**Student firefighting robot with a fan**

**Who and why**
- A school robotics team needs one robot for a firefighting contest. It drives round an arena by itself, finds lit candles and blows them out.
- The students build, carry and mend it themselves, often on a table beside the arena.
- Volume: one a year. It must be cheap. Processes and suppliers are open.

**The arena**
- Flat, light floor with dark marking lines and steps of up to 1 mm at the joints.
- Wicks stand at four heights, from 150 to 450 mm, on slim stands that reach the floor.
- Obstacles are up to 300 mm high.
- Hall lamps and windows shine in from above and from the sides.

**What it must do**
- Find a flame ahead at any of the four heights, and notice one on either side in passing.
- Put out flames at all four heights.
- See the lines, and measure the distance to what stands ahead.
- Feel an obstacle before the body hits it, with less than 0.5 N.
- Drive at 0.4 m/s or more, and reach that within half a second without rocking.
- Stand on a surface that leans 10 degrees, in any direction.

**Limits**
- At most 250 mm wide, 350 mm long and 650 mm high.
- At most 2.5 kg.

**Supply**
- 11.1 V, to suit the team's charger.
- 0.4 hours on a charge at an average of 25 W.

**Safety and handling**
- One switch cuts everything that moves.
- The fan has a guard in front that takes a push of 50 N toward the blades.
- The top of the body carries 100 N straight down over its middle, as when someone leans on it.

**Repair**
- A failed wheel drive or flame sensor comes out with hand tools, without breaking a glued joint.

**Design reasoning**

**One jet for four flame heights**

The wicks span 300 mm. A level fan would need a lift with that travel, and a tilting head would need a servo and a pivot. But the robot already has an axis that moves the jet: its wheels. I fix the fan 507 mm above the floor, pointing 50 degrees down. The jet's axis crosses a 450 mm wick 163 mm ahead of the axle, and a 150 mm wick 415 mm ahead (115.5 + 357/tan 50°). The fan starts on the way in. The robot stops with the wick 180 mm ahead and backs away about 235 mm, so the jet sweeps down through every height. At the stop its axis passes within 13 mm of the tallest wick, well inside the 89 mm stream. At 30 degrees the retreat would grow to 520 mm, and the lowest flame would lie 714 mm along the jet instead of 466.

An 89 mm propeller sits on a 1000 rpm/V outrunner. At the 1 A that I estimate for it, the motor gives about 0.0095 N m (9.55/1000 per ampere), against 0.025 rated.

**Eyes shaded from hall lamps**

One scanning sensor would need a servo and time. Six fixed infrared modules are cheap and look all the time. Four face forward, one above another, in bays between two vanes set 45 degrees apart. Three shelves slope 10 degrees down to the front as visors. From the middle of its lens, an eye under a shelf sees about 12 degrees upward (6.9 mm of rise in 31.5), which keeps most ceiling lamps out of the lower three. The top eye has only the cap and the fan head above it. Two more eyes look sideways through slots 20 mm wide, which shade them from the sides but not from above.

The tower that makes these bays is 352 mm high, of 3 mm plywood. A loose vane would buckle at about 75 N (π²EI/L², with E at 6 GPa). Seven upright boards share the load from the cap, and glued panels tie them together.

**Standing still while starting fast**

Two driven wheels let the round base turn on the spot. I estimate the centre of mass at 175 mm high and 11.5 mm ahead of the axle. With a front caster alone, the robot would tip back at 0.64 m/s² (9.81 × 11.5/175), and the brief needs 0.8. So there is a second caster behind. Four rigid feet would rock, and could lift a wheel at a floor joint, so the rear ball hangs on a leaf spring that presses it down with 2.7 N and has 1.5 mm of upward travel. The front ball now lifts only at about 1.3 m/s² ((2.7 × 80 + 17.7 × 11.5)/(1.8 × 175)), and starts are ramped to 1.2.

**Wheel drives**

At the brief's 2.5 kg and 0.8 m/s², each 75 mm wheel needs 1 N × 0.0375 m = 0.038 N m, plus the casters' drag. The 25 mm gearmotors give 0.09 rated and 0.35 stalled. At 120 rpm the robot runs at 0.47 m/s.

Each gearbox sits in a 3 mm recess in a 6 mm plywood wall. If someone leans on the top and the wheels take it all, each carries 59 N, 11 mm out from where the shaft's flat begins. The 4 mm shaft then sees about 125 MPa there (649 N mm/5.2 mm³), which steel bears. An aluminium hub takes the torque from the shaft's flat to a hexagon in the printed PETG rim.

**Two decks, 71 mm apart**

The lower deck runs 7 mm above the floor, too low for a 17 mm caster beneath it. Both decks are 210 mm discs of 6 mm plywood. The lower one is notched front and rear, and a bridge over each notch carries a caster below. The main board stands on the front bridge and the battery on the rear one, both low down. Four aluminium hexagon posts join the decks.

**Feeling, ranging and reading lines**

Three ultrasonic modules look ahead and 17 degrees to each side. Two crossed spring-wire whiskers reach 150 mm ahead and run across to the deck's opposite edge, on microswitches that trip at 0.25 N at the lever. Two reflective modules read lines from 9 mm above the floor.

**Fan head and guard**

Two struts hold the motor plate in glued rebates. One maple arm behind the plate carries two M4 rods, and these hold a bought wire guard by two of its four eyes. One arm keeps the head simple and comes off with a wing nut once the guard is unscrewed, but the guard is weaker for it.

**Making one robot**

At one a year, tooling can't pay. Routed plywood needs only a drawing per part, and tongues locate most boards without jigs. The mortises' corners have a 1.3 mm radius for the cutter, with matching reliefs at the tongues' roots. The bevelled strips of the tower are ripped on the saw. Posts, hubs, spinner nuts and the propeller's adapter are turned from bar, the caster spring is laser-cut and bent, the whiskers are bent from wire, and the rims are printed.

**Supply and leads**

The pack holds 11.1 V × 1.3 Ah = 14.4 Wh, and the task takes 25 W × 0.4 h = 10 Wh. Two stalled drives (2.6 A) and the fan at peak (6.5 A) stay under the 10 A fuse. A two-pole switch on the upper deck cuts both poles. The front flame leads run down the hatch, the side ones down the tower's core, and all six go through the deck, and the fan's leads run down the tower's back in clips. Leads between the halves have loops for 120 mm of lift.

**Assembly and repair**

The base is built first: risers, bridges, casters, board, switches, then the drives, which stand dry in their mortises. The upper deck, tower and head are built and wired apart. With that half raised, the leads are plugged in from above; then it is lowered and four M4 screws go in from below. The battery comes last.

For repair, the battery is unplugged, those four screws free the upper half, and a drive lifts out. Four screws at the back free a hatch that draws out the four front flame modules. The side modules are reached through its opening.

**Check against the brief**

Three changes due before release are not yet in the model: it still has the bought wire guard, no range sensor besides the sonars, and no visors over the top and side eyes.

- Width, length, height: met, at 210, about 311 and about 559 mm, over the guard and arm.
- Mass: met by estimate, 1.8 kg; to be weighed.
- Speed and start: 0.47 m/s unloaded on 11.1 V, and 0.4 m/s in about a third of a second at 1.2 m/s²; met by calculation only without the casters' drag. At a steady 0.4 m/s each motor has 0.05 N m left for that on 11.1 V (0.35 × (1 − 0.4/0.47)). At the 10.2 V where the drives stop, the speed falls to about 0.43 m/s before the load on the motors is counted, and about 0.025 N m is left, so the end of a charge is to be tested. If the drag takes more, a faster gear ratio is needed.
- Floor steps of 1 mm: met by calculation for one step at a time, within the spring's 1.5 mm.
- Leaning 10 degrees: met by estimate against tipping. The nearest tipping edge is 50 mm from the centre of mass, so it tips at about 16 degrees. Whether it rolls away is to be tested: there is no brake, and the slope puts about 0.06 N m on each wheel. If it rolls, the wheels must get one.
- Finding flames: to be tested. The guard's lower rod crosses the top eye's view; that eye is bent 6 mm aside and still loses a little. The top eye and the side eyes have no shelf against lamps, so they must get visors of their own.
- Putting flames out: to be tested at all four heights. The guard stands about 25 mm above a 450 mm wick, so a tall flame would lick the wire if the fan started only at the stop. It therefore starts on the way in, with the wick 350 mm ahead of the axle. The guard reaches 206 mm ahead of the axle (311 − 105), so at a steady 0.15 m/s it comes over the wick about 1 s later ((350 − 206)/150). Spinning up takes about 0.3 s at the motor's rated torque less the 0.0095 N m that the propeller takes (4 × 10⁻⁶ kg m² × 1100/s / 0.0155 N m). The start stays out of the wheels' ramp, where the fan's thrust could lift the front ball. When the guard comes over it, a 450 mm wick is still 33 mm off the jet's axis ((206 − 163) × sin 50°), near the stream's edge, so whether its flame bends clear of the wire is to be tested.
- Lines and distance: to be tested, above all the echo from a slim stand while the fan runs, as the robot stops by it.
- Touch: met by calculation over the whole width, with 0.25 N at the lever's tip and less further out. In the outer 28 mm on its own side a whisker needs more than 0.5 N (0.25 × 28/14), and a wire that ended 72 mm past the middle would leave the other side's outer strip bare. So each wire runs on to the deck's opposite edge, where a push straight back trips it at about 0.04 N (0.25 × 28/194); how far so long a wire flexes first is to be tested. Stopping before the body hits is missed at full speed: the whiskers meet a wall 45 mm before the deck does, while braking at 1.2 m/s² takes 92 mm. So the controller slows the robot to 0.15 m/s once a sonar reads less than 400 mm. A wall then swings the whiskers by 24 mm at most, and braking takes 9 mm (150²/(2 × 1200)), together 33 of the 45 mm. The miss remains for anything that the sonars don't see. A range sensor of another kind, such as an infrared one, must cover that before release, as whiskers long enough (24 + 92 mm ahead of the deck) would strike a stand at the 180 mm stop. Nothing feels behind, so the robot may back only over ground that it has just crossed.
- Obstacles up to 300 mm high: met. The head overhangs the deck by 100 mm, but all of it is more than 400 mm up.
- Supply and running time: met by calculation, 10 of 14.4 Wh.
- One switch: met.
- 100 N on top: met by calculation for the tower and the wheel shafts; the gearboxes' bearings are to be tested.
- 50 N on the guard: missed. I estimate that its wire necks bend for good at about 28 N in the middle and 10 N at a free side. The blades are also open from the side and from behind. Before release a stiffer cage and mount, good for 50 N at the weakest spot, must take the guard's place and close the blades at the side and back as well; the jet is to be tested through it, and so is the top eye, as the cage's lower rim will stand in its view.
- Repair: met.
- Cost: not costed, so not shown to be cheap; sheet wood and common modules help, but a priced parts list is still to be drawn up.

design.py (build123d, millimetres) builds the pieces and their assembly, and ends with product, the parts list, where each made piece names the folder of its shop programs. Part 1 of 3:

FILE: design.py
"""Firefighting contest robot: a round two-wheeled base, a plywood tower that shades its flame sensors, and a fan on top.

The front is -y. Left and right are as seen from the front.
"""
from math import atan, cos, degrees, pi, radians, sin, tan

from build123d import *


# Plywood and its joints
THICK, MEDIUM, THIN = 6, 4, 3
FIT = 0.2  # gap across a mortise, over the sheet's measured thickness
RELIEF = 1.3  # radius in the corners of mortises and at the roots of tenons
BLIND_TENON, BLIND_MORTISE = 3.5, 3.8
CLEAR = {2: 2.4, 3: 3.4, 4: 4.5, 5: 5.5}  # clearance holes by thread
SUNK_HEAD = 2.24  # ISO 10642 head, in thread diameters
PITCH = {2: 0.4, 3: 0.5, 4: 0.7, 5: 0.8}
NUTS = {2: (4, 1.6), 3: (5.5, 2.4), 4: (7, 3.2), 5: (8, 4), 12: (18, 6)}  # across flats, height
WASHERS = {3: (3.2, 7, 0.5), 4: (4.3, 9, 0.8), 5: (5.3, 10, 1)}  # bore, outside, thickness

# Base
DECK_D = 210
LOWER_Z, DECK_GAP = 7, 71
LOWER_TOP = LOWER_Z + THICK
UPPER_Z = LOWER_TOP + DECK_GAP
WHEEL_SLOT = (16.5, 86)  # its front end stops short of the microswitch screw's countersink
NOTCH_W, NOTCH_Y = 62, 60
BRIDGE_W, BRIDGE_R, BRIDGE_Y = 74, 99, 16  # the rear bridge has the outline of the front one
BRIDGE_Z = LOWER_TOP + THICK
BRIDGE_TOP = BRIDGE_Z + THICK
RISER_END, RISER_X = 97, 20
WALL_X, WALL_L = 61, 68
WALL_TENONS = [(-28, -14), (14, 28)]
WALL_ENDS = 1.8  # the walls' mortises are this much longer than their dry tenons, whose corners then have 0.2 of play
BRIDGE_SINK = 1.5  # the bridge screws' heads lie this far inside the deck
POST_HEX, POST_THREAD, POST_STUD = 10, 12, (18, 8)  # the stud's length, and how far it stands out of the post
POSTS = [(s * x, y) for x, y in ((44, -21), (62, 66)) for s in (-1, 1)]
CASTER_Y, CASTER_EAR, CASTER_D, CASTER_H, CASTER_FLANGE, BALL_D = 80, 17.5, 26, 17, 2.5, 15
CASTER_SHIM = BRIDGE_Z - CASTER_H
LEAF_W, LEAF_T, LEAF_Y, LEAF_ROOT, LEAF_HEAD = 22, 0.46, 36, 12, 11
LEAF_ANGLE, LEAF_FREE, LEAF_RADIUS = 2, 3, 2  # it is bent so many degrees further than it sits
LEAF_HOLES, LEAF_HEAD_ROOM = [(s * 6, -6) for s in (-1, 1)], 8
LEAF_ARM = (BRIDGE_Z - LEAF_T - LEAF_RADIUS - BALL_D / 2 - (CASTER_H - BALL_D / 2 - LEAF_RADIUS) * cos(radians(LEAF_ANGLE))) / sin(radians(LEAF_ANGLE))
SPACER_D, SPACER_H = 6, 3

# Wheel drive
WHEEL_D, WHEEL_W, WHEEL_X = 75, 12, 73
AXLE_Z = WHEEL_D / 2
RIM_D, RIM_WALL, RIM_WEB, RIM_RIDGE, TREAD_BLOCKS = 60, 2.4, 4, 1.2, 24
TYRE_STRETCH = 1.5
GEARBOX_D, GEARBOX_L, MOTOR_L, GEARBOX_HOLES, GEARBOX_BOSS = 25, 21, 31, 17, 7  # 25 mm gearmotor face
GEARBOX_RECESS = 3
GEARBOX_X = WALL_X + GEARBOX_RECESS
ENCODER_Z, ENCODER_SOCKET = -56, 17
SHAFT_D, SHAFT_L, SHAFT_FLAT = 4, 12, 1.5
HUB_HEX, HUB_X, HUB_NOSE, HUB_BORE = 12, 67.5, (10, 2), 9.5  # 12 mm model-car wheel hexagon
HUB_L = WHEEL_X + WHEEL_W - RIM_WEB - HUB_X
STEM_D, STEM_L, STEM_RELIEF = 5, 11.5, (3.8, 2)
SET_SCREW_Z, SET_SCREW_L = 5, 4
SPINNER_D, SPINNER_L, SPINNER_LAND, SPINNER_TIP, SPINNER_NOSE = 10, 18, 4, 7, 2
SPINNER_THREAD, TOMMY_D, TOMMY_Z = 8.5, 2, 14

# Tower
TOWER_Z, TOWER_H = UPPER_Z + THICK, 352
VANE_ANGLE, VANE_IN, VANE_OUT = 22.5, 32, 102
VANE_TENONS = [(42, 56), (68, 82)]
BAY_BACK, BAY_FRONT = 35, 94
SHELF_Z, SHELF_PITCH, SHELVES, SHELF_SLOPE = 170.5, 82, 3, 10
SHELF_TENON = (45, 57)  # along the vane
SLOT_W, WING_IN, WING_OUT = 20, 39, 102
WING_TENONS = [(44, 55), (74, 92)]
WING_Y = SLOT_W / 2 + THIN
PANEL_ON_WING, PANEL_ON_VANE = 64, 67
SLOT_WALL_W, SLOT_WALL_TENON = 24, (-9, 3)
WINDOW_W, WINDOW_H = 19, 15
LEDGE_DEPTH, TONGUE_W, TONGUE_L = 16, 14, 14
TOP_LEDGE_Z = 415
LEDGE_DROP = 13.5  # the lower ledges lie this far under their shelves
LEDGE_ZS = [SHELF_Z + k * SHELF_PITCH - LEDGE_DROP for k in range(SHELVES)] + [TOP_LEDGE_Z]
SIDE_LEDGE_Z = 260
CAP_D, CAP_Z = 148, TOWER_Z + TOWER_H
TOP_Z = CAP_Z + MEDIUM
HEAD_Z = TOP_Z + THICK
HEAD_BOLTS = [(0, -20), (0, 48)]
T_NUT_BARREL, T_NUT_FLANGE = (5.5, 5.2), (15, 0.8)
T_NUT_HOLE = T_NUT_BARREL[0] - 0.1
DUCT_HOLE, DUCT_Y = (46, 20), -6
FAN_LEAD_HOLE, CLIP_RISE = (14, 7), 7.5
FAN_LEAD_AT = (50, WING_Y + CLIP_RISE)
CLIP_ZS = [180, 350]
# The hatch in the tower's back carries the four front flame modules on trays, and draws them out with it
HATCH_W, HATCH_Z = 76, (122, 437)
HATCH_OPENINGS = [(64, 145, 405), (40, 390, 432)]  # width, from, to
HATCH_SCREWS, HATCH_HOLE = [(s * 28, z) for z in (133, 420) for s in (-1, 1)], 5.8  # the T-nuts' barrels locate it
HATCH_CLIP_X, HATCH_CLIP_ZS = -14.4, [200, 290, 375]
TRAY_W, TRAY_TENON, TRAY_RISE, TRAY_GAP = 18, (-6, 6), 1.5, 0.5  # a tray lies so far above its ledge and behind the sensor wall

# Head. Its frame has its origin under the fan motor, y up the struts and z along the air stream.
FAN_TILT, FAN_Y, FAN_Z = 50, -115.5, 507
HEAD = Plane((0, FAN_Y, FAN_Z), x_dir=(1, 0, 0), z_dir=(0, -cos(radians(FAN_TILT)), -sin(radians(FAN_TILT)))).location
STRUT_GAP, STRUT_W, STRUT_TENON = 30, 21, (-42, -26)
BLOCK_FRONT, BLOCK_REAR, BLOCK_H = -69, 12, 26
BLOCK_TENONS = [(-62, -50), (-10, 5)]
PLATE_TOP, PLATE_BOTTOM, REBATE = 13, -15, 3
FAN_HOLES = [(9.5, 0), (-9.5, 0), (0, 8), (0, -8)]  # 16 x 19 M3 pattern of 28 mm outrunners
FAN_VENT_D, FAN_VENT_R = 4.5, 10.5
ARM_W, ARM_L, HOUSING = 14, 136, 1
ARM_BACK = HOUSING - 2 * THICK
ARM_SCREW_HEAD, ARM_SCREW_L = (9, 3), 16  # square head of an M5 T-track bolt
ARM_SCREW_SEAT = ARM_SCREW_HEAD[1] + FIT
GUARD_SQUARE = 82.5  # hole square of a 92 mm fan
GUARD_EYE = GUARD_SQUARE / 2 / cos(pi / 4)
GUARD_Z, GUARD_RISE, GUARD_WIRE, GUARD_EYE_R = 61, 4, 1.8, 3.1
GUARD_RINGS, RING_WIRE = [10 + 6.6 * k for k in range(6)], 1.6
ROD_L = 82
FAN_MOTOR_D, FAN_BASE_H, FAN_CAN, FAN_BELL_Z = 28, 7.5, (8.3, 22.5), 26.5
FAN_SHAFT_D, FAN_SHAFT_END, FAN_SHAFT_FLAT = 3.175, 40, 1.3  # 1/8 inch shaft
FAN_TUBE_D, FAN_BEARING, FAN_BEARING_ZS = 10, (8, 3.6), (2.5, 16.9)
ADAPTER_Z, ADAPTER_D, ADAPTER_L, ADAPTER_BORE = 30, 12, 15, 11
PROP_D, PROP_HUB, PROP_PITCH, PROP_ANGLE = 89, (11, 5), 64, -14
PROP_CHORDS = [(4, 5), (10, 9), (18, 14), (27, 14), (35, 12), (41, 9), (43.8, 5), (PROP_D / 2, 1.5)]  # radius, chord
ESC_SIZE, ESC_Y = (8, 45, 24), -15
ESC_AT = Vector((STRUT_GAP - ESC_SIZE[0]) / 2, ESC_Y, HEAD_Z)

# Sensors
SONAR_Z, SONAR_Y, SIDE_SONAR, SIDE_SONAR_TURN = 66.5, -86.6, (51, -79.7), 17
PCB = 1.6
SONAR_BOARD, SONAR_HOLES, CAN_D, CAN_H, CAN_PITCH = (45, 20), (41, 16.5), 16, 12, 26  # HC-SR04
SONAR_SCREWS = [(s * SONAR_HOLES[0] / 2, s * SONAR_HOLES[1] / 2) for s in (-1, 1)]
SONAR_PLATE_W, SONAR_PLATE_DROP, SONAR_PLATE_CORNER, SONAR_NOTCH, SONAR_TENON = 49, 13, 2.5, (28, 7), (-11, 11)
SONAR_PLUG, SONAR_PLUG_Y = (10.2, 4.5, 12), -7.5  # it points straight back
KNEE_L, KNEE_H, KNEE_TOE, KNEE_TENON = 24, 28, 5, (6, 18)
MODULE_L, MODULE_W = 32, 14
FLAME_REAR, FLAME_HOLE, FLAME_PLUG = 15, 8, 18  # from the front of the wall that the module reaches through
TOP_EYE_ASIDE = 6  # the top eye's leads are bent aside, so that it looks past the guard's lower rod and nuts
LINE_ANGLE, LINE_REAR, LINE_HOLE, LINE_EYE, LINE_HEAD, LINE_SOCKET = 38.5, 71, 10, 25.5, (5.8, 10.2, 7), (4.5, 9, 6)
SWITCH_ANGLE, SWITCH_R, SWITCH_BODY = 54, 93, (28, 16, 10.3)  # V-type microswitch
SWITCH_HOLES = [(-11.1, -5.15), (11.1, 5.15)]
SWITCH_TABS, TAB_L = (-2, 6), 6
LEVER_PIVOT, LEVER_L, LEVER_TAIL, LEVER_W, LEVER_T, PLUNGER_X = (-11, -11), 28, 3, 4.3, 0.5, 8
LEVER_FREE, LEVER_SWING = 6, 11  # 5.4 at the tip: pretravel and overtravel of the hinge-lever type
WHISKER_D, WHISKER_START, WHISKER_LIFT = 1, 2, -1.15  # the wire bends back to the deck without setting the lever
BINDING_START, BINDING_L, BINDING_T = 12, 12, 0.3
WHISKER_ARCS = [(155, 41), (90, 68)]  # radius, angle; the wire ends at the deck's opposite edge
SLEEVE_D, SLEEVE_ANGLE, SLEEVE_STARTS = 2.4, 9, (9, 59)

# Main board, supply and controls
BOARD_W, BOARD_L, BOARD_CORNER, BOARD_Y, BOARD_HOLES = 62, 70, 2, -51, (52, 60)
BOARD_Z = BRIDGE_TOP + SPACER_H
BOARD_FRONT_HOLES, BOARD_REAR_HOLES = ([(s * BOARD_HOLES[0] / 2, BOARD_Y + end * BOARD_HOLES[1] / 2) for s in (-1, 1)] for end in (-1, 1))
JST = {"ZH": (1.5, 3, 3.5, 4.5, 5.6), "PH": (2, 3.9, 4.5, 6, 8), "XH": (2.5, 4.9, 5.75, 7, 9.8)}  # pitch, length beyond the pins, width, height, height with the plug
JST_OFFSET, JST_WALL = {"ZH": -0.45, "PH": -0.55, "XH": -0.55}, 0.5  # of the body from its row of pins
# Sockets of one series and number of ways have one pin-out, so a lead in the wrong one does no harm.
SOCKETS = {  # x and y on the board, turn, series and ways
    "left sonar": (-12, -30.5, 0, "PH", 4), "front sonar": (0, -30.5, 0, "PH", 4), "right sonar": (12, -30.5, 0, "PH", 4),
    "left whisker": (-27, -2.6, -90, "PH", 2), "right whisker": (27, -2.6, 90, "PH", 2), "left line": (-27, 5.6, -90, "PH", 3), "right line": (27, 5.6, 90, "PH", 3),
    "left motor": (-27, 17.8, -90, "PH", 6), "right motor": (27, 17.8, 90, "PH", 6),
    "flame": (-12.4, 30.5, 180, "PH", 8), "fan": (2.3, 30.5, 180, "ZH", 3), "start": (9.8, 30.5, 180, "PH", 2), "supply": (17.5, 30.2, 180, "XH", 2)}
SOCKET_KINDS = {("PH", 2): "Two-way", ("PH", 3): "Three-way", ("PH", 4): "Four-way", ("PH", 6): "Six-way", ("PH", 8): "Eight-way", ("XH", 2): "Supply", ("ZH", 3): "Pulse"}
BATTERY, BATTERY_Y = (35, 72, 22), 53  # it lies lengthwise, and leaves at the rear beside the panel parts
BATTERY_PAD = (32, 70, 1.5)  # between the pack and the screw heads in the bridge
BATTERY_Z = BRIDGE_TOP + BATTERY_PAD[2]
PROTECTION, BALANCE_PLUG, BALANCE_AT = (32, 4, 20), (7.5, 12.3, 4.1), (-10, 79)
PROTECTION_Y = BATTERY_Y + (BATTERY[1] + PROTECTION[1]) / 2
XT60, XT60_NOSE, XT60_POLES, XT60_Y = (16, 8, 16), (14, 6, 8), 7.2, 70
XT60_FLANGE, XT60_HOLES, XT60_GRIP = (34, 16, 3), 25, 10  # panel type; the plug stands on the upper deck, free on all sides
XT60_SCREWS = [(s * XT60_HOLES / 2, XT60_Y) for s in (-1, 1)]
LEAD_NOTCH = (12, 20)  # for the battery's leads, in the upper deck's rear edge
STRAP_W, STRAP_T, STRAP_Y, STRAP_GROOVE = 16, 1.2, 62, 1.5
BUSH_D, BUSH_L, BUSH_PITCH = 12, 13, 0.75  # M12 x 0.75 panel bushes
BUTTON_AT, MAIN_SWITCH_AT, FUSE_AT = (-42, 80), (42, 48), (42, 80)
PANEL_BODY, TAB, RECEPTACLE, RECEPTACLE_GRIP = 19, (4.8, 0.8, 7), (6.6, 3.6, 18), 6.5  # 4.8 mm push-on tabs
MAIN_SWITCH_LUGS, PAIR_OF_LUGS = [(x, y) for y in (9, -9) for x in (5, -5)], [(0, 4), (0, -4)]
RECEPTACLE_Z = UPPER_Z - PANEL_BODY - TAB[2] + RECEPTACLE_GRIP

UP = (Align.CENTER, Align.CENTER, Align.MIN)
DOWN = (Align.CENTER, Align.CENTER, Align.MAX)
INWARD = (Align.CENTER, Align.MIN, Align.CENTER)
OVER = Rot(180, 0, 0)
ON_EDGE = Rot(90, 0, 0)
SIDEWAYS = Rot(-90, 0, 0)

# Lines that the boards stand on: x runs along the board, through the middle of its thickness.
VANE_LINES = [Rot(0, 0, -90 + s * VANE_ANGLE) for s in (-1, 1)]
WING_LINES = [Pos(0, THIN / 2 - WING_Y) * Rot(0, 0, a) for a in (180, 0)]
BACK_LINE = Pos(0, WING_Y - THIN / 2)
BACK_TENONS = [(-b, -a) for a, b in WING_TENONS[::-1]] + WING_TENONS
SLOT_WALL_LINES = [Pos(s * (WING_IN - THIN / 2), 0) * Rot(0, 0, 90) for s in (-1, 1)]
WALL_LINES = [Pos(s * (WALL_X + THICK / 2), 0) * Rot(0, 0, -s * 90) for s in (-1, 1)]
SONAR_SPOTS = [Pos(-SIDE_SONAR[0], SIDE_SONAR[1]) * Rot(0, 0, -SIDE_SONAR_TURN), Pos(0, SONAR_Y), Pos(*SIDE_SONAR) * Rot(0, 0, SIDE_SONAR_TURN)]
SONAR_LINES = [spot * Pos(0, MEDIUM / 2) for spot in SONAR_SPOTS]
KNEE_LINES = [spot * Pos(s * (SONAR_NOTCH[0] + MEDIUM) / 2, MEDIUM) * Rot(0, 0, 90) for s, spot in zip((-1, 1), SONAR_SPOTS[::2])]
STRUT_LINES = [Pos(s * (STRUT_GAP + THICK) / 2, 0) * Rot(0, 0, 90) for s in (-1, 1)]
BLOCK_LINES = [Pos(s * (STRUT_GAP + 3 * THICK) / 2, 0) * Rot(0, 0, 90) for s in (-1, 1)]

# Places of the units
LINE_SPOTS = [Rot(0, 0, -90 + s * LINE_ANGLE) * Pos(LINE_REAR, 0) for s in (-1, 1)]
LEFT_SWITCH = Rot(0, 0, -SWITCH_ANGLE) * Pos(0, -SWITCH_R, LOWER_TOP + SWITCH_BODY[2] / 2)
RIGHT_SWITCH = Rot(0, 0, SWITCH_ANGLE) * Pos(0, -SWITCH_R, LOWER_TOP + SWITCH_BODY[2] / 2) * Rot(0, 180, 0)
SWITCHES = [LEFT_SWITCH, RIGHT_SWITCH]
SWITCH_SCREWS = [tuple((switch * Pos(hole)).position)[:2] for switch in SWITCHES for hole in SWITCH_HOLES]
LEVERS = [switch * Pos(LEVER_PIVOT) * Rot(0, 0, -LEVER_FREE) for switch in SWITCHES]
WHISKERS = [lever * Pos(WHISKER_START, -(LEVER_T + WHISKER_D) / 2, WHISKER_LIFT) for lever in LEVERS]
AXLES = [Plane((0, 0, AXLE_Z), x_dir=(0, 0, 1), z_dir=(s, 0, 0)).location for s in (-1, 1)]
ENDS = [Rot(0, 0, 0), Rot(0, 0, 180)]
BRIDGE_SCREWS = BOARD_REAR_HOLES + [(-x, -y) for x, y in BOARD_REAR_HOLES]
LEAF = Pos(0, LEAF_Y, BRIDGE_Z)
LEAF_BEND = Pos(0, 0, -LEAF_T - LEAF_RADIUS)
LEAF_SLOPE = LEAF_BEND * Rot(-LEAF_ANGLE, 0, 0) * Pos(0, 0, LEAF_RADIUS)
LEAF_SCREWS = [(x, LEAF_Y + y) for x, y in LEAF_HOLES]
CASTERS = [Pos(0, -CASTER_Y, BRIDGE_Z - CASTER_SHIM), LEAF * LEAF_SLOPE * Pos(0, LEAF_ARM)]
SONARS = [spot * Pos(0, 0, SONAR_Z) * ON_EDGE for spot in SONAR_SPOTS]
LEDGES = [Pos(0, -BAY_BACK, z) for z in LEDGE_ZS] + [Rot(0, 0, s * 90) * Pos(0, -WING_IN, SIDE_LEDGE_Z) for s in (-1, 1)]
TRAYS = [ledge * Pos(0, 0, TRAY_RISE) for ledge in LEDGES[:len(LEDGE_ZS)]]
FLAME_SEATS = TRAYS + LEDGES[len(LEDGE_ZS):]
FLAME_MODULES = [seat * Pos(0, 0, THIN + WASHERS[3][2]) for seat in FLAME_SEATS]
FLAME_EYES = [module * Pos(TOP_EYE_ASIDE * (k == SHELVES), FLAME_REAR - MODULE_L, PCB) * ON_EDGE for k, module in enumerate(FLAME_MODULES)]
HATCH_BOLTS = [Pos(x, WING_Y, z) * SIDEWAYS for x, z in HATCH_SCREWS]
LINE_MODULES = [spot * Pos(0, 0, LOWER_TOP + SPACER_H) for spot in LINE_SPOTS]
SHELF_PLACES = [Pos(0, -BAY_FRONT, SHELF_Z + k * SHELF_PITCH) * Rot(SHELF_SLOPE, 0, 0) for k in range(SHELVES)]
CONNECTOR = Pos(0, XT60_Y, TOWER_Z + XT60_FLANGE[2])
SOCKET_PLACES = {kind: [Pos(x, y + BOARD_Y, BOARD_Z + PCB) * Rot(0, 0, turn) * Pos(0, JST_OFFSET[kind[0]]) for x, y, turn, *its in SOCKETS.values() if tuple(its) == kind] for kind in SOCKET_KINDS}
PANEL_LUGS = {"Start button": (BUTTON_AT, PAIR_OF_LUGS), "Main switch": (MAIN_SWITCH_AT, MAIN_SWITCH_LUGS), "Fuse holder": (FUSE_AT, PAIR_OF_LUGS)}
RODS = [HEAD * Pos(0, s * GUARD_EYE) for s in (1, -1)]
PROPELLER = HEAD * Rot(0, 0, PROP_ANGLE)


def standing(line, z, thickness):
    """Place of a board that stands on a line at height z."""
    return line * Pos(0, 0, z) * ON_EDGE * Pos(0, 0, -thickness / 2)


def outline(*corners):
    """A face through corners; a third number makes the way to that corner an arc of that sagitta."""
    with BuildSketch() as sketch:
        with BuildLine():
            for a, b in zip(corners, corners[1:] + corners[:1]):
                if len(b) > 2:
                    SagittaArc(a[:2], b[:2], b[2])
                else:
                    Line(a[:2], b[:2])
        make_face()
    return sketch.sketch


def tenon(start, end, length):
    """Corners of a tenon in an anticlockwise outline. The cutter's reliefs lie in its flanks, inside the mortise."""
    a, b = Vector(start), Vector(end)
    out = (b - a).normalized().cross(Vector(0, 0, 1))
    at = lambda root, far: tuple(root + out * far)[:2]
    return [start, (*at(a, 2 * RELIEF), RELIEF), at(a, length), at(b, length), at(b, 2 * RELIEF), (*end, RELIEF)]


def lower_tenons(spans, length):
    return [corner for a, b in spans for corner in tenon((a, 0), (b, 0), length)]


def upper_tenons(spans, height, length):
    return [corner for a, b in spans[::-1] for corner in tenon((b, height), (a, height), length)]


def mortises(lines, spans, thickness, ends=2 * RELIEF):
    """The mortises for the tenons of boards that stand on these lines."""
    with BuildSketch() as sketch:
        for a, b in spans:
            with Locations([line * Pos((a + b) / 2, 0) for line in lines]):
                RectangleRounded(b - a + ends, thickness + FIT, RELIEF)
    return sketch.sketch


def turned(*corners):
    """The half section of a round piece, from (radius, z) corners."""
    return Plane.XZ * outline(*corners)


def bay_half_width(depth):
    """Half the room between the vanes, so far ahead of the tower's axis."""
    return depth * tan(radians(VANE_ANGLE)) - THIN / 2 / cos(radians(VANE_ANGLE))


def sunk_hole(d, deeper=0):
    CounterSinkHole(CLEAR[d] / 2, SUNK_HEAD * d / 2 + deeper, counter_sink_angle=90)


def drilled(d, depth):
    """Half section of a blind hole from z = 0 up, with the drill's point."""
    return turned((0, 0), (d / 2, 0), (d / 2, depth), (0, depth + d / 2 / tan(radians(59))))


# ---------------------------------------------------------------- base

def make_lower_deck():
    with BuildPart() as deck:
        with BuildSketch():
            Circle(DECK_D / 2)
            with Locations([end * Pos(0, -DECK_D / 2) for end in ENDS]):
                RectangleRounded(NOTCH_W, DECK_D - 2 * NOTCH_Y, 4, mode=Mode.SUBTRACT)
            with GridLocations(2 * WHEEL_X + WHEEL_W, 0, 2, 1):
                RectangleRounded(*WHEEL_SLOT, 3.5, mode=Mode.SUBTRACT)
            with Locations([spot * Pos(LINE_EYE, 0) for spot in LINE_SPOTS]):
                RectangleRounded(LINE_HEAD[0] + 1, LINE_HEAD[1] + 1, RELIEF, mode=Mode.SUBTRACT)
            add(mortises(WALL_LINES, WALL_TENONS, THICK, WALL_ENDS), mode=Mode.SUBTRACT)
        extrude(amount=THICK)
        with Locations([Pos(at) * OVER for at in POSTS]):
            sunk_hole(4)
        with Locations([Pos(at) * OVER for at in BRIDGE_SCREWS]):
            sunk_hole(3, BRIDGE_SINK)
        with Locations([Pos(at) * OVER for at in SWITCH_SCREWS] + [spot * Pos(LINE_HOLE, 0) * OVER for spot in LINE_SPOTS]):
            sunk_hole(3)
    return deck.part


def tower_mortises(count):
    """The tower's plan of mortises: two a vane or wing in the deck, the inner one alone in the cap."""
    with BuildSketch() as sketch:
        add(mortises(VANE_LINES, VANE_TENONS[:count], THIN))
        add(mortises(WING_LINES, WING_TENONS[:count], THIN))
        add(mortises([BACK_LINE], BACK_TENONS[2 - count:2 + count], THIN))
        add(mortises(SLOT_WALL_LINES, [SLOT_WALL_TENON], THIN))
    return sketch.sketch


def make_upper_deck():
    with BuildPart() as deck:
        with BuildSketch():
            Circle(DECK_D / 2)
            add(tower_mortises(2), mode=Mode.SUBTRACT)
            with Locations((0, DUCT_Y)):
                RectangleRounded(*DUCT_HOLE, 5, mode=Mode.SUBTRACT)
            with Locations(FAN_LEAD_AT):
                SlotOverall(*FAN_LEAD_HOLE, mode=Mode.SUBTRACT)
            with Locations((0, XT60_Y)):
                RectangleRounded(XT60[0] + 0.8, XT60[1] + 0.8, RELIEF, mode=Mode.SUBTRACT)
            with Locations((0, DECK_D / 2)):
                RectangleRounded(LEAD_NOTCH[0], 2 * LEAD_NOTCH[1], 4, mode=Mode.SUBTRACT)
        extrude(amount=THICK)
        extrude(mortises(WALL_LINES, WALL_TENONS, THICK, WALL_ENDS), BLIND_MORTISE, mode=Mode.SUBTRACT)
        extrude(mortises(SONAR_LINES, [SONAR_TENON], MEDIUM), BLIND_MORTISE, mode=Mode.SUBTRACT)
        extrude(mortises(KNEE_LINES, [KNEE_TENON], MEDIUM), BLIND_MORTISE, mode=Mode.SUBTRACT)
        with Locations(POSTS):
            Hole(T_NUT_HOLE / 2)
        with Locations(XT60_SCREWS):
            Hole(CLEAR[3] / 2)
        with Locations(BUTTON_AT, MAIN_SWITCH_AT, FUSE_AT):
            Hole(BUSH_D / 2 + 0.25)
    return deck.part


def make_motor_wall():
    """Stands dry between the decks, so that the whole drive comes out once the upper deck is lifted off with its posts."""
    half = WALL_L / 2
    with BuildPart() as wall:
        extrude(outline((-half, 0), *lower_tenons(WALL_TENONS, THICK), (half, 0), (half, DECK_GAP),
                        *upper_tenons(WALL_TENONS, DECK_GAP, BLIND_TENON), (-half, DECK_GAP)), THICK)
        with Locations((0, AXLE_Z - LOWER_TOP, THICK)):
            CounterBoreHole(GEARBOX_BOSS / 2 + 0.25, GEARBOX_D / 2 + 0.15, GEARBOX_RECESS)
            with GridLocations(GEARBOX_HOLES, 0, 2, 1):
                Hole(CLEAR[3] / 2)
    return wall.part


def make_riser():
    """A strip beside the notch; it widens behind it for the bridge's screw."""
    inner, outer = NOTCH_W / 2, BRIDGE_W / 2
    with BuildPart() as riser:
        with BuildSketch() as plan:
            add(outline((inner, -RISER_END), (outer, -RISER_END), (outer, -BRIDGE_Y), (RISER_X, -BRIDGE_Y), (RISER_X, -NOTCH_Y + 4), (inner, -NOTCH_Y + 4)))
            fillet(plan.vertices().sort_by_distance((inner, -NOTCH_Y))[0], 3.5)
        extrude(amount=THICK)
        with Locations(BOARD_REAR_HOLES[1]):
            Hole(CLEAR[3] / 2)
    return riser.part


def bridge_plan():
    with BuildSketch() as plan:
        Circle(BRIDGE_R)
        with Locations((0, -BRIDGE_Y)):
            Rectangle(BRIDGE_W, BRIDGE_R, align=(Align.CENTER, Align.MAX), mode=Mode.INTERSECT)
    return plan.sketch


def make_bridge():
    with BuildPart() as bridge:
        extrude(bridge_plan(), THICK)
        with Locations(BOARD_FRONT_HOLES + BOARD_REAR_HOLES):
            Hole(CLEAR[3] / 2)
        with Locations((0, -CASTER_Y, THICK)), GridLocations(2 * CASTER_EAR, 0, 2, 1):
            sunk_hole(3)
    return bridge.part


def strap_groove():
    """Takes the strap across the rear bridge's underside, above the caster's spring."""
    with BuildSketch() as groove:
        with Locations((0, STRAP_Y)):
            RectangleRounded(BATTERY[0] + 2 * STRAP_T, STRAP_W + 1, RELIEF)
    return groove.sketch


def make_rear_bridge():
    """Carries the battery, and the caster's spring under it"""
    with BuildPart() as bridge:
        with BuildSketch():
            add(ENDS[1] * bridge_plan())
            with Locations((0, STRAP_Y)), GridLocations(BATTERY[0] + STRAP_T, 0, 2, 1):
                SlotCenterToCenter(STRAP_W, 3.2, rotation=90, mode=Mode.SUBTRACT)
        extrude(amount=THICK)
        extrude(strap_groove(), STRAP_GROOVE, mode=Mode.SUBTRACT)
        with Locations(BRIDGE_SCREWS[2:]):
            Hole(CLEAR[3] / 2)
        with Locations((0, CASTER_Y)), GridLocations(2 * CASTER_EAR, 0, 2, 1):
            Hole(LEAF_HEAD_ROOM / 2)
        with Locations([(*hole, THICK) for hole in LEAF_SCREWS]):
            sunk_hole(3)
    return bridge.part


def leaf_root():
    with BuildSketch() as root:
        Rectangle(LEAF_W, LEAF_ROOT, align=(Align.CENTER, Align.MAX))
        fillet(root.vertices().group_by(Axis.Y)[0], 2)
        with Locations(LEAF_HOLES):
            Circle(CLEAR[3] / 2, mode=Mode.SUBTRACT)
    return root.sketch


def leaf_arm():
    with BuildSketch() as arm:
        Rectangle(LEAF_W, LEAF_ARM, align=(Align.CENTER, Align.MIN))
        with Locations((0, LEAF_ARM)):
            SlotCenterToCenter(2 * CASTER_EAR, LEAF_HEAD)
        fillet([arm.vertices().sort_by_distance((s * LEAF_W / 2, LEAF_ARM - LEAF_HEAD / 2))[0] for s in (-1, 1)], 3)
        with Locations((0, LEAF_ARM)), GridLocations(2 * CASTER_EAR, 0, 2, 1):
            Circle(CLEAR[3] / 2, mode=Mode.SUBTRACT)
    return arm.sketch


def make_caster_spring():
    """A T-shaped leaf; its root lies under z = 0, and at the end of its travel it lies flat against the bridge"""
    with BuildPart() as leaf:
        extrude(leaf_root(), -LEAF_T)
        with BuildSketch(Plane.XZ):
            Rectangle(LEAF_W, LEAF_T, align=(Align.CENTER, Align.MAX))
        revolve(axis=Axis(LEAF_BEND.position, (-1, 0, 0)), revolution_arc=LEAF_ANGLE)
        extrude(LEAF_SLOPE * leaf_arm(), LEAF_T)
    return leaf.part


def make_post():
    """A hexagon with a stud in its top, which a spanner draws into the upper deck's T-nut from between the decks."""
    r = POST_HEX / 2
    with BuildPart() as post:
        with BuildSketch():
            RegularPolygon(r, 6, major_radius=False)
        extrude(amount=DECK_GAP)
        revolve(turned((0, 0), (r - 0.1, 0), (r + 1, 1.1), (r + 1, DECK_GAP - 1.1), (r - 0.1, DECK_GAP), (0, DECK_GAP)), mode=Mode.INTERSECT)
        for end in (Pos(), Pos(0, 0, DECK_GAP) * OVER):
            revolve(end * drilled(4 - PITCH[4], POST_THREAD + 3), mode=Mode.SUBTRACT)
            with Locations(end):
                Cylinder(2, POST_THREAD, align=UP, mode=Mode.SUBTRACT)
    return post.part


def make_sonar_plate():
    """Hangs from the upper deck; the notch clears the chips and the plug on the module's back."""
    half, top, (notch_w, notch_top) = SONAR_PLATE_W / 2, UPPER_Z - SONAR_Z, SONAR_NOTCH
    with BuildPart() as plate:
        with BuildSketch() as face:
            add(outline((-half, -SONAR_PLATE_DROP), (half, -SONAR_PLATE_DROP), (half, top), *upper_tenons([SONAR_TENON], top, BLIND_TENON), (-half, top)))
            fillet([corner for corner in face.vertices() if abs(corner.X) > half - 1], SONAR_PLATE_CORNER)
            with Locations((0, notch_top)):
                RectangleRounded(notch_w, 30, 2, align=(Align.CENTER, Align.MAX), mode=Mode.SUBTRACT)
        extrude(amount=MEDIUM)
        with Locations(SONAR_SCREWS):
            Hole(CLEAR[2] / 2)
    return plate.part


def make_sonar_knee():
    """Backs the outer can of a side sonar, which stands beyond the decks' rim"""
    with BuildPart() as knee:
        extrude(outline((0, -KNEE_H), (KNEE_TOE, -KNEE_H), (KNEE_L, -KNEE_TOE), (KNEE_L, 0), *upper_tenons([KNEE_TENON], 0, BLIND_TENON), (0, 0)), MEDIUM)
    return knee.part


def make_main_board():
    with BuildPart() as board:
        with BuildSketch():
            RectangleRounded(BOARD_W, BOARD_L, BOARD_CORNER)
            with GridLocations(*BOARD_HOLES, 2, 2):
                Circle(1.6, mode=Mode.SUBTRACT)
        extrude(amount=PCB)
    return board.part


# ---------------------------------------------------------------- wheels

def stem(z):
    """Corners of the M5 stem that rises from a shoulder at z, with its thread relief."""
    r, (neck, width) = STEM_D / 2, STEM_RELIEF
    return [(neck / 2, z), (neck / 2, z + width), (r, z + width), (r, z + STEM_L - 0.6), (r - 0.6, z + STEM_L), (0, z + STEM_L)]


def shaft_bore(d, depth):
    """A reamed bore from z = 0 with its lead-in, the drilled end under it, and the set screw's hole."""
    revolve(turned((0, 0), (d / 2 + 0.3, 0), (d / 2, 0.3), (d / 2, depth), (0, depth)), mode=Mode.SUBTRACT)
    revolve(drilled(round(d - 0.1, 1), depth + 0.6), mode=Mode.SUBTRACT)
    with Locations(Pos(0, 0, SET_SCREW_Z) * SIDEWAYS):
        Cylinder(1.5, 10, align=UP, mode=Mode.SUBTRACT)


def make_wheel_hub():
    nose_d, nose_l = HUB_NOSE
    with BuildPart() as hub:
        with BuildSketch():
            RegularPolygon(HUB_HEX / 2, 6, major_radius=False)
        extrude(amount=HUB_L + STEM_L)
        revolve(turned((0, 0), (nose_d / 2, 0), (nose_d / 2, nose_l), (HUB_HEX / 2 + 1.5, nose_l), (HUB_HEX / 2 + 1.5, HUB_L - 1.8),
                       (HUB_HEX / 2 - 0.3, HUB_L), *stem(HUB_L)), mode=Mode.INTERSECT)
        shaft_bore(SHAFT_D, HUB_BORE)
    return hub.part


def rim_bed(radius):
    """Corners of the tyre's seat, with the ridge that keeps the tyre on."""
    mid = WHEEL_W / 2
    return [(radius, 0), (radius, mid - 2), (radius + RIM_RIDGE, mid - 0.5), (radius + RIM_RIDGE, mid + 0.5), (radius, mid + 2), (radius, WHEEL_W)]


def make_rim():
    inner, web_z = RIM_D / 2 - RIM_WALL, WHEEL_W - RIM_WEB
    with BuildPart() as rim:
        revolve(turned((STEM_D / 2 + 0.25, 2), (10, 2), (10, web_z), (inner, web_z), (inner, 0), *rim_bed(RIM_D / 2), (STEM_D / 2 + 0.25, WHEEL_W)))
        with BuildSketch():
            RegularPolygon((HUB_HEX + 0.3) / 2, 6, major_radius=False)
        extrude(amount=web_z, mode=Mode.SUBTRACT)
        with Locations((0, 0, 2)):
            Cone(7.6, 5.6, 2, align=UP, mode=Mode.SUBTRACT)
    return rim.part


def make_spinner_nut():
    with BuildPart() as nut:
        with BuildSketch(Plane.XZ) as half:
            add(outline((0, 0), (SPINNER_D / 2, 0), (SPINNER_D / 2, SPINNER_LAND), (SPINNER_TIP / 2, SPINNER_L), (0, SPINNER_L)))
            fillet(half.vertices().sort_by_distance((SPINNER_TIP / 2, SPINNER_L))[0], SPINNER_NOSE)
        revolve()
        revolve(drilled(STEM_D - PITCH[5], SPINNER_THREAD + 2), mode=Mode.SUBTRACT)
        Cylinder(STEM_D / 2, SPINNER_THREAD, align=UP, mode=Mode.SUBTRACT)
        with Locations(Pos(0, 0, TOMMY_Z) * ON_EDGE):
            Cylinder(TOMMY_D / 2, SPINNER_D, mode=Mode.SUBTRACT)
    return nut.part


def make_tyre():
    r = WHEEL_D / 2
    with BuildPart() as tyre:
        revolve(turned((r - 1, 0), (r, 1), (r, WHEEL_W - 1), (r - 1, WHEEL_W), *rim_bed((RIM_D - TYRE_STRETCH) / 2)[::-1]))
        for z, start in ((0, 0), (WHEEL_W - 4.5, 180 / TREAD_BLOCKS)):
            with BuildSketch(Plane.XY.offset(z)):
                with PolarLocations(r, TREAD_BLOCKS, start):
                    Rectangle(2, 4)
            extrude(amount=4.5, mode=Mode.SUBTRACT)
    return tyre.part


def make_gearmotor():
    """Gearbox, motor can, encoder board with its magnet, and the six-way socket; the face is z = 0."""
    r, rear = GEARBOX_D / 2, -GEARBOX_L - MOTOR_L
    with BuildPart() as motor:
        revolve(turned((0, -10), (0, rear - 9), (7, rear - 9), (7, rear - 6), (2, rear - 6), (2, rear - 3), (r - 0.5, rear - 3), (r - 0.5, rear - 1.5),
                       (5, rear - 1.5), (5, rear), (r - 0.3, rear), (r - 0.3, -GEARBOX_L), (r, -GEARBOX_L), (r, -0.4), (r - 0.4, 0),
                       (GEARBOX_BOSS / 2, 0), (GEARBOX_BOSS / 2, 2.5), (SHAFT_D / 2 + 0.01, 2.5), (SHAFT_D / 2 + 0.01, -10)))
        with Locations((ENCODER_SOCKET - 4.5, 0, ENCODER_Z)):
            Box(9, 14, 4.5)
        with GridLocations(0, GEARBOX_HOLES, 1, 2):
            Cylinder(1.5, 6, align=DOWN, mode=Mode.SUBTRACT)
    return motor.part


def make_gearmotor_shaft():
    with BuildPart() as shaft:
        revolve(turned((0, -10), (SHAFT_D / 2 - 0.01, -10), (SHAFT_D / 2 - 0.01, SHAFT_L - 0.3), (SHAFT_D / 2 - 0.3, SHAFT_L), (0, SHAFT_L)))
        with Locations((0, SHAFT_FLAT, SHAFT_L)):
            Box(SHAFT_D, 1, 8, align=(Align.CENTER, Align.MIN, Align.MAX), mode=Mode.SUBTRACT)
    return shaft.part


def make_caster_cup():
    with BuildPart() as cup:
        with BuildSketch():
            SlotCenterToCenter(2 * CASTER_EAR, 7)
            with GridLocations(2 * CASTER_EAR, 0, 2, 1):
                Circle(1.65, mode=Mode.SUBTRACT)
        extrude(amount=-CASTER_FLANGE)
        Cylinder(CASTER_D / 2, 12, align=DOWN)
        chamfer(cup.edges().group_by(Axis.Z)[0], 1)
        with Locations((0, 0, BALL_D / 2 - CASTER_H)):
            Sphere(BALL_D / 2 + 0.04, mode=Mode.SUBTRACT)
    return cup.part


def make_caster_ball():
    with BuildPart() as ball:
        Sphere(BALL_D / 2)
    return ball.part


# ---------------------------------------------------------------- tower

def tower_board(start, end, lower, upper):
    """Outline of a board that stands between the upper deck and the cap."""
    return outline((start, 0), *lower_tenons(lower, THICK), (end, 0), (end, TOWER_H), *upper_tenons(upper, TOWER_H, MEDIUM), (start, TOWER_H))


def make_vane():
    middle = sum(SHELF_TENON) / 2
    rise = tan(radians(SHELF_SLOPE))
    height = SHELF_Z - TOWER_Z + THIN / 2 / cos(radians(SHELF_SLOPE)) + (BAY_FRONT - middle * cos(radians(VANE_ANGLE))) * rise
    slant = -degrees(atan(rise * cos(radians(VANE_ANGLE))))
    with BuildPart() as vane:
        with BuildSketch():
            add(tower_board(VANE_IN, VANE_OUT, VANE_TENONS, VANE_TENONS[:1]))
            with Locations([(middle, height + k * SHELF_PITCH) for k in range(SHELVES)]):
                RectangleRounded(SHELF_TENON[1] - SHELF_TENON[0] + 2 * RELIEF + 1, THIN + 1.5 * FIT, RELIEF, rotation=slant, mode=Mode.SUBTRACT)
        extrude(amount=THIN)
    return vane.part


def make_shelf():
    """A visor between the vanes; y runs up its slope from the front edge."""
    def edge(side, depth):
        return side * bay_half_width(depth), (BAY_FRONT - depth) / cos(radians(SHELF_SLOPE))

    near, far = (r * cos(radians(VANE_ANGLE)) + THIN / 2 * (sin(radians(VANE_ANGLE)) - sin(radians(SHELF_SLOPE))) for r in SHELF_TENON)
    with BuildPart() as shelf:
        extrude(outline(edge(-1, BAY_FRONT), edge(1, BAY_FRONT), *tenon(edge(1, far), edge(1, near), THIN + 0.5), edge(1, BAY_BACK),
                        edge(-1, BAY_BACK), *tenon(edge(-1, near), edge(-1, far), THIN + 0.5)), THIN)
    return shelf.part


SENSOR_WALL_SECTION = [(-bay_half_width(BAY_BACK), 0), (bay_half_width(BAY_BACK), 0), (bay_half_width(BAY_BACK - THIN), THIN), (-bay_half_width(BAY_BACK - THIN), THIN)]


def make_sensor_wall():
    """A bevelled strip at the back of the bays, with a window for each flame module."""
    with BuildPart() as wall:
        extrude(outline(*SENSOR_WALL_SECTION), TOWER_H)
        with BuildSketch(Plane.XZ):
            with Locations([(0, z - TOWER_Z + WINDOW_H / 2) for z in LEDGE_ZS]):
                RectangleRounded(WINDOW_W, WINDOW_H, RELIEF)
        extrude(amount=-THIN, mode=Mode.SUBTRACT)
    return wall.part


PANEL_START = (VANE_LINES[1] * Pos(PANEL_ON_VANE, THIN / 2)).position
PANEL_RUN = Vector(PANEL_ON_WING, -WING_Y) - PANEL_START
PANEL_ANGLE = degrees(atan(PANEL_RUN.Y / PANEL_RUN.X))
PANEL_SECTION = [(0, 0), (PANEL_RUN.length, 0), (PANEL_RUN.length - THIN / tan(radians(PANEL_ANGLE)), THIN),
                 (THIN / tan(radians(90 + VANE_ANGLE - PANEL_ANGLE)), THIN)]
RIGHT_PANEL = Pos(PANEL_START) * Rot(0, 0, PANEL_ANGLE)


def make_side_panel():
    """Closes the corner between a vane and a wing; both long edges are bevelled."""
    with BuildPart() as panel:
        extrude(outline(*PANEL_SECTION), TOWER_H)
    return panel.part


def make_wing():
    with BuildPart() as wing:
        extrude(tower_board(WING_IN, WING_OUT, WING_TENONS, WING_TENONS[:1]), THIN)
    return wing.part


def make_back_board():
    """The opening under the hatch reaches the core's plugs and the side modules' screws"""
    with BuildPart() as back:
        with BuildSketch():
            add(tower_board(-WING_OUT, WING_OUT, BACK_TENONS, BACK_TENONS[1:3]))
            for width, low, high in HATCH_OPENINGS:
                with Locations((0, (low + high) / 2 - TOWER_Z)):
                    RectangleRounded(width, high - low, 4, mode=Mode.SUBTRACT)
        extrude(amount=THIN)
        with Locations([(x, z - TOWER_Z) for x, z in HATCH_SCREWS]):
            Hole(T_NUT_HOLE / 2)
    return back.part


def make_hatch():
    """y is the height above the floor"""
    low, high = HATCH_Z
    with BuildPart() as hatch:
        with BuildSketch():
            with Locations((0, (low + high) / 2)):
                RectangleRounded(HATCH_W, high - low, 5)
            add(mortises([Pos(0, z + TRAY_RISE + THIN / 2) for z in LEDGE_ZS], [TRAY_TENON], THIN), mode=Mode.SUBTRACT)
        extrude(amount=THIN)
        with Locations(HATCH_SCREWS):
            Hole(HATCH_HOLE / 2)
    return hatch.part


def make_tray():
    """Reaches from the hatch to the sensor wall, and holds a flame module through its window"""
    half, front, back = TRAY_W / 2, THIN + TRAY_GAP, BAY_BACK + WING_Y
    with BuildPart() as tray:
        extrude(outline((-half, front), (half, front), (half, back), *upper_tenons([TRAY_TENON], back, THIN), (-half, back)), THIN)
        with Locations((0, FLAME_HOLE)):
            Hole(CLEAR[3] / 2)
    return tray.part


def make_slot_wall():
    """The back of a side slot, notched for the side flame module"""
    with BuildPart() as wall:
        with BuildSketch():
            add(tower_board(SLOT_W / 2 - SLOT_WALL_W, SLOT_W / 2, [SLOT_WALL_TENON], [SLOT_WALL_TENON]))
            with Locations((-WINDOW_W / 2, SIDE_LEDGE_Z - TOWER_Z)):
                RectangleRounded(2 * WINDOW_W, WINDOW_H, RELIEF, align=Align.MIN, mode=Mode.SUBTRACT)
        extrude(amount=THIN)
    return wall.part


def ledge_plan(front, back, tongue):
    """A ledge of these half widths, with the tongue that lies in the wall's window."""
    return outline((-front, -LEDGE_DEPTH), (front, -LEDGE_DEPTH), (back, 0), *upper_tenons([(-TONGUE_W / 2, TONGUE_W / 2)], 0, tongue), (-back, 0))


def make_ledge():
    with BuildPart() as ledge:
        extrude(ledge_plan(bay_half_width(BAY_BACK + LEDGE_DEPTH), bay_half_width(BAY_BACK), THIN), THIN)
    return ledge.part


def make_side_ledge():
    """Its module is screwed to the tongue, inside the core"""
    with BuildPart() as ledge:
        extrude(ledge_plan(SLOT_W / 2, SLOT_W / 2, TONGUE_L), THIN)
        with Locations((0, FLAME_HOLE)):
            Hole(CLEAR[3] / 2)
    return ledge.part


def top_disc(openings, thickness, bore):
    with BuildPart() as disc:
        with BuildSketch():
            Circle(CAP_D / 2)
            add(openings, mode=Mode.SUBTRACT)
            with Locations(FAN_LEAD_AT):
                SlotOverall(*FAN_LEAD_HOLE, mode=Mode.SUBTRACT)
        extrude(amount=thickness)
        with Locations(HEAD_BOLTS):
            Hole(bore / 2)
    return disc.part


def make_cap():
    return top_disc(tower_mortises(1), MEDIUM, T_NUT_HOLE)


# ---------------------------------------------------------------- head

def make_top_plate():
    with BuildPart() as plate:
        add(top_disc(mortises(STRUT_LINES, [STRUT_TENON], THICK) + mortises(BLOCK_LINES, BLOCK_TENONS, THICK), THICK, CLEAR[4]))
        with Locations(HEAD_BOLTS):  # room for the T-nuts' barrels
            Cylinder(T_NUT_BARREL[0] / 2 + 0.5, T_NUT_BARREL[1] - MEDIUM + 0.6, align=UP, mode=Mode.SUBTRACT)
    return plate.part


def make_head_block():
    with BuildPart() as block:
        extrude(outline((BLOCK_FRONT, 0), *lower_tenons(BLOCK_TENONS, THICK), (BLOCK_REAR, 0), (BLOCK_REAR, BLOCK_H), (BLOCK_FRONT, BLOCK_H)), THICK)
    return block.part


def in_strut(along, ahead):
    """A point of the head's frame, in the side view in which the struts are drawn."""
    point = (HEAD * Pos(0, along, ahead)).position
    return point.Y, point.Z - HEAD_Z


def strut_rebate():
    """The seat of the motor plate, open to the strut's front and end."""
    with BuildSketch() as sketch:
        with Locations(Pos(in_strut(PLATE_BOTTOM - RELIEF, -THICK)) * Rot(0, 0, 90 + FAN_TILT)):
            RectangleRounded(PLATE_TOP - PLATE_BOTTOM + 5, THICK + 3, RELIEF, align=Align.MIN)
    return sketch.sketch


def make_left_strut():
    top_front, top_rear = in_strut(PLATE_TOP, 0), in_strut(PLATE_TOP, -STRUT_W)
    foot_front, foot_rear = ((y + z * tan(radians(FAN_TILT)), 0) for y, z in (top_front, top_rear))
    with BuildPart() as strut:
        extrude(outline(foot_front, *lower_tenons([STRUT_TENON], THICK), foot_rear, top_rear, top_front), THICK)
        extrude(Pos(0, 0, THICK - REBATE) * strut_rebate(), REBATE, mode=Mode.SUBTRACT)
    return strut.part


def make_right_strut():
    with BuildPart() as strut:
        mirror(make_left_strut(), Plane.XY.offset(THICK / 2))
    return strut.part


def make_motor_plate():
    """The pocket under the motor keeps the arm screw's square head from turning."""
    half = STRUT_GAP / 2 + REBATE
    with BuildPart() as plate:
        extrude(outline((-half, PLATE_BOTTOM), (half, PLATE_BOTTOM), (half, PLATE_TOP), (-half, PLATE_TOP)), THICK)
        with Locations([Pos(at) * OVER for at in FAN_HOLES]):
            sunk_hole(3)
        with BuildSketch(Plane.XY.offset(THICK)):
            RectangleRounded(ARM_SCREW_HEAD[0] + 2 * RELIEF, ARM_SCREW_HEAD[0] + FIT, RELIEF)
        extrude(amount=-ARM_SCREW_SEAT, mode=Mode.SUBTRACT)
        Hole(CLEAR[5] / 2)
        with PolarLocations(FAN_VENT_R, 3, -45, 270):
            Hole(FAN_VENT_D / 2)
    return plate.part


def arm_housing():
    """The housing across the arm that takes the motor plate and keeps the arm from turning."""
    with BuildSketch() as sketch:
        with Locations((0, (PLATE_TOP + PLATE_BOTTOM) / 2)):
            RectangleRounded(ARM_W + 8, PLATE_TOP - PLATE_BOTTOM + FIT, 3)
    return sketch.sketch

def make_guard_arm():
    with BuildPart() as arm:
        Box(ARM_W, ARM_L, THICK, align=UP)
        extrude(Pos(0, 0, THICK - HOUSING) * arm_housing(), HOUSING, mode=Mode.SUBTRACT)
        Hole(CLEAR[5] / 2)
        with GridLocations(0, 2 * GUARD_EYE, 1, 2):
            Hole(CLEAR[4] / 2)
    return arm.part


def make_propeller_adapter():
    r = ADAPTER_D / 2
    with BuildPart() as adapter:
        revolve(turned((0, 0), (r - 1.5, 0), (r, 1.5), (r, ADAPTER_L - 0.3), (r - 0.3, ADAPTER_L), *stem(ADAPTER_L)))
        shaft_bore(FAN_SHAFT_D, ADAPTER_BORE)
    return adapter.part


def make_propeller():
    hub_d, hub_h = PROP_HUB
    with BuildPart() as propeller:
        Cylinder(hub_d / 2, hub_h, align=UP)
        for turn in (0, 180):
            for radius, chord in PROP_CHORDS:
                twist = min(degrees(atan(PROP_PITCH / (2 * pi * radius))), 40)
                with BuildSketch(Plane(Rot(0, 0, turn) * Pos(radius, 0, hub_h / 2) * Plane.YZ.location)):
                    Ellipse(chord / 2, 1.1 - radius / 60, rotation=twist)
            loft()
        Hole(STEM_D / 2 + 0.025)
    return propeller.part


def make_fan_guard():
    """Six wire rings welded behind two V-shaped spokes, each with an eye at both ends; the eyes lie at z = 0."""
    e, rim = GUARD_EYE_R, GUARD_RINGS[-1] + 2
    with BuildLine() as spoke:
        FilletPolyline((-e, GUARD_EYE, 0), (-e, rim + 8, 0), (-e, rim + 1, GUARD_RISE), (-e, e, GUARD_RISE),
                       (-rim - 1, e, GUARD_RISE), (-rim - 8, e, 0), (-GUARD_EYE, e, 0), radius=4)
        CenterArc((0, GUARD_EYE), e, 180, -285)
        CenterArc((-GUARD_EYE, 0), e, 90, 285)
    path = spoke.wire()
    with BuildPart() as guard:
        for turn in (Rot(0, 0, 0), Rot(0, 0, 180)):
            with BuildSketch(Plane(turn * (path ^ 0))):
                Circle(GUARD_WIRE / 2)
            sweep(path=turn * path)
        with Locations(Pos(0, 0, GUARD_RISE - (GUARD_WIRE + RING_WIRE) / 2 + 0.3) * Rot(0, 0, 45)):
            for radius in GUARD_RINGS:
                Torus(radius, RING_WIRE / 2)
    return guard.part


def make_fan_motor_base():
    r, tube, seat, (low, high) = FAN_MOTOR_D / 2 - 0.3, FAN_TUBE_D / 2, FAN_BEARING[0] / 2, FAN_BEARING_ZS
    top = high + FAN_BEARING[1]
    with BuildPart() as base:
        revolve(turned((4.6, 0), (r - 1, 0), (r, 1), (r, FAN_BASE_H), (tube, FAN_BASE_H), (tube, top), (seat, top), (seat, high), (2.5, high),
                       (2.5, low + FAN_BEARING[1]), (seat, low + FAN_BEARING[1]), (seat, low), (4.6, low)))
        with Locations((-6.6, -11, 3.5)):
            Box(7.5, 6, 4)  # grommet of the three leads
        with Locations(FAN_HOLES):
            Cylinder(1.5, 6, align=UP, mode=Mode.SUBTRACT)
        with Locations((0, 0, FAN_BASE_H)), PolarLocations(r, 3, -45, 270):
            Box(8, 7, 4, align=DOWN, mode=Mode.SUBTRACT)  # vents
        with PolarLocations(FAN_VENT_R, 3, -45, 270):
            Hole(FAN_VENT_D / 2)
    return base.part


def make_fan_stator():
    """Twelve wound teeth"""
    with BuildPart() as stator:
        with BuildSketch(Plane.XY.offset(10)):
            Circle(11.2)
            Circle(10.3, mode=Mode.SUBTRACT)
            with PolarLocations(10.8, 12, 15):
                Rectangle(2, 1.2, mode=Mode.SUBTRACT)
            with PolarLocations(8.4, 12):
                Rectangle(4.8, 1.4)
            Circle(6.3)
            Circle(FAN_TUBE_D / 2, mode=Mode.SUBTRACT)
        extrude(amount=10)
        with Locations((0, 0, 15)), PolarLocations(8.4, 12):
            Box(3.2, 3.2, 12.6)
    return stator.part


def make_fan_bearing():
    with BuildPart() as bearing:
        Cylinder(FAN_BEARING[0] / 2, FAN_BEARING[1], align=UP)
        Hole(FAN_SHAFT_D / 2 + 0.01)
    return bearing.part


def make_fan_rotor():
    """The steel can with its fourteen magnets."""
    r, (low, high) = FAN_MOTOR_D / 2, FAN_CAN
    with BuildPart() as rotor:
        revolve(turned((r - 1, low), (r, low), (r, high), (r - 1, high)))
        with Locations((0, 0, 15)), PolarLocations(r - 1.7, 14):
            Box(1.6, 4, 10)
    return rotor.part


def make_fan_bell():
    r, low, bore = FAN_MOTOR_D / 2, FAN_CAN[1], FAN_SHAFT_D / 2 - 0.01
    with BuildPart() as bell:
        revolve(turned((bore, low - 1.5), (3, low - 1.5), (4, low + 1.5), (r - 2.5, low + 1.5), (r - 2.5, low - 1), (r - 1, low - 1), (r - 1, low), (r, low),
                       (r, FAN_BELL_Z - 2), (r - 2, FAN_BELL_Z), (4, FAN_BELL_Z), (3.5, FAN_BELL_Z + 2), (bore, FAN_BELL_Z + 2)))
        with BuildSketch(Plane.XY.offset(low)):
            with PolarLocations(8, 4, -20):
                SlotOverall(8.5, 5, rotation=90)
        extrude(amount=FAN_BELL_Z - low, mode=Mode.SUBTRACT)
    return bell.part


def make_fan_shaft():
    r, clip = FAN_SHAFT_D / 2 - 0.01, FAN_BEARING_ZS[0]
    with BuildPart() as shaft:
        revolve(turned((0, 1), (r, 1), (r, clip - 0.6), (3, clip - 0.6), (3, clip), (r, clip), (r, FAN_SHAFT_END - 0.3), (r - 0.3, FAN_SHAFT_END), (0, FAN_SHAFT_END)))
        with Locations((0, FAN_SHAFT_FLAT, ADAPTER_Z + SET_SCREW_Z)):
            Box(FAN_SHAFT_D, 1, 5, align=INWARD, mode=Mode.SUBTRACT)
    return shaft.part


def make_speed_controller():
    with BuildPart() as controller:
        Box(*ESC_SIZE, align=UP)
        fillet(controller.edges().filter_by(Axis.Y), 2)
    return controller.part


# ---------------------------------------------------------------- sensors

def make_sonar_board():
    """The module's board, facing +z, with its chips and its lead's plug on the back."""
    with BuildPart() as board:
        with BuildSketch():
            Rectangle(*SONAR_BOARD)
            with GridLocations(*SONAR_HOLES, 2, 2):
                Circle(1.1, mode=Mode.SUBTRACT)
        extrude(amount=PCB)
        with GridLocations(11, 0, 3, 1):
            Box(5, 9, 1.6, align=DOWN)
        with Locations((0, SONAR_PLUG_Y)):
            Box(*SONAR_PLUG, align=DOWN)
    return board.part


def make_sonar_can():
    r = CAN_D / 2
    with BuildPart() as can:
        revolve(turned((0, 0), (r, 0), (r, CAN_H - 0.4), (r - 0.4, CAN_H), (r - 1.8, CAN_H), (r - 1.8, CAN_H - 1), (0, CAN_H - 1)))
    return can.part


def make_sonar_mesh():
    with BuildPart() as mesh:
        Cylinder(CAN_D / 2 - 1.8, 0.5, align=UP)
    return mesh.part


def make_sonar_crystal():
    with BuildPart() as crystal:
        with BuildSketch():
            SlotOverall(10, 3.8)
        extrude(amount=3.5)
    return crystal.part


def make_flame_module():
    """Board, trimmer, comparator and socket; it looks toward -y. Its analogue output is read, so the trimmer needs no setting."""
    front = FLAME_REAR - MODULE_L
    with BuildPart() as module:
        with Locations((0, FLAME_REAR - MODULE_L / 2)):
            Box(MODULE_W, MODULE_L, PCB, align=UP)
        with Locations((0, FLAME_HOLE)):
            Hole(1.6)
        with Locations((0, front + 6, PCB)):
            Box(7, 6.5, 5, align=UP)
        with Locations((0, front + 6, PCB + 5)):
            Cylinder(1.8, 0.6, align=DOWN, mode=Mode.SUBTRACT)
        with Locations((0, -2, PCB)):
            Box(5, 4, 1.6, align=UP)
        with Locations((0, FLAME_PLUG, PCB)):
            Box(9, 6.5, 4.5, align=(Align.CENTER, Align.MAX, Align.MIN))
    return module.part


def make_flame_eye():
    """A 5 mm infrared phototransistor along z."""
    with BuildPart() as eye:
        revolve(turned((0, 0), (1.5, 0), (1.5, 2), (2.9, 2), (2.9, 3), (2.5, 3), (2.5, 10.5), (0, 10.5)))
        fillet(eye.edges().group_by(Axis.Z)[-1], 2.3)
    return eye.part


def make_line_module():
    """Board, trimmer, comparator and socket; x runs outward from its rear edge."""
    with BuildPart() as module:
        Box(MODULE_L, MODULE_W, PCB, align=(Align.MIN, Align.CENTER, Align.MIN))
        with Locations((LINE_HOLE, 0)):
            Hole(1.6)
        with Locations((19, -3, PCB)):
            Box(6.5, 7, 5, align=UP)
        with Locations((19, -3, PCB + 5)):
            Cylinder(1.8, 0.6, align=DOWN, mode=Mode.SUBTRACT)
        with Locations((19, 4, PCB)):
            Box(5, 4, 1.6, align=UP)
        with Locations((2.5, 0, PCB)):
            Box(*LINE_SOCKET, align=UP)
    return module.part


def make_line_eye():
    with BuildPart() as eye:
        Box(*LINE_HEAD, align=DOWN)
    return eye.part
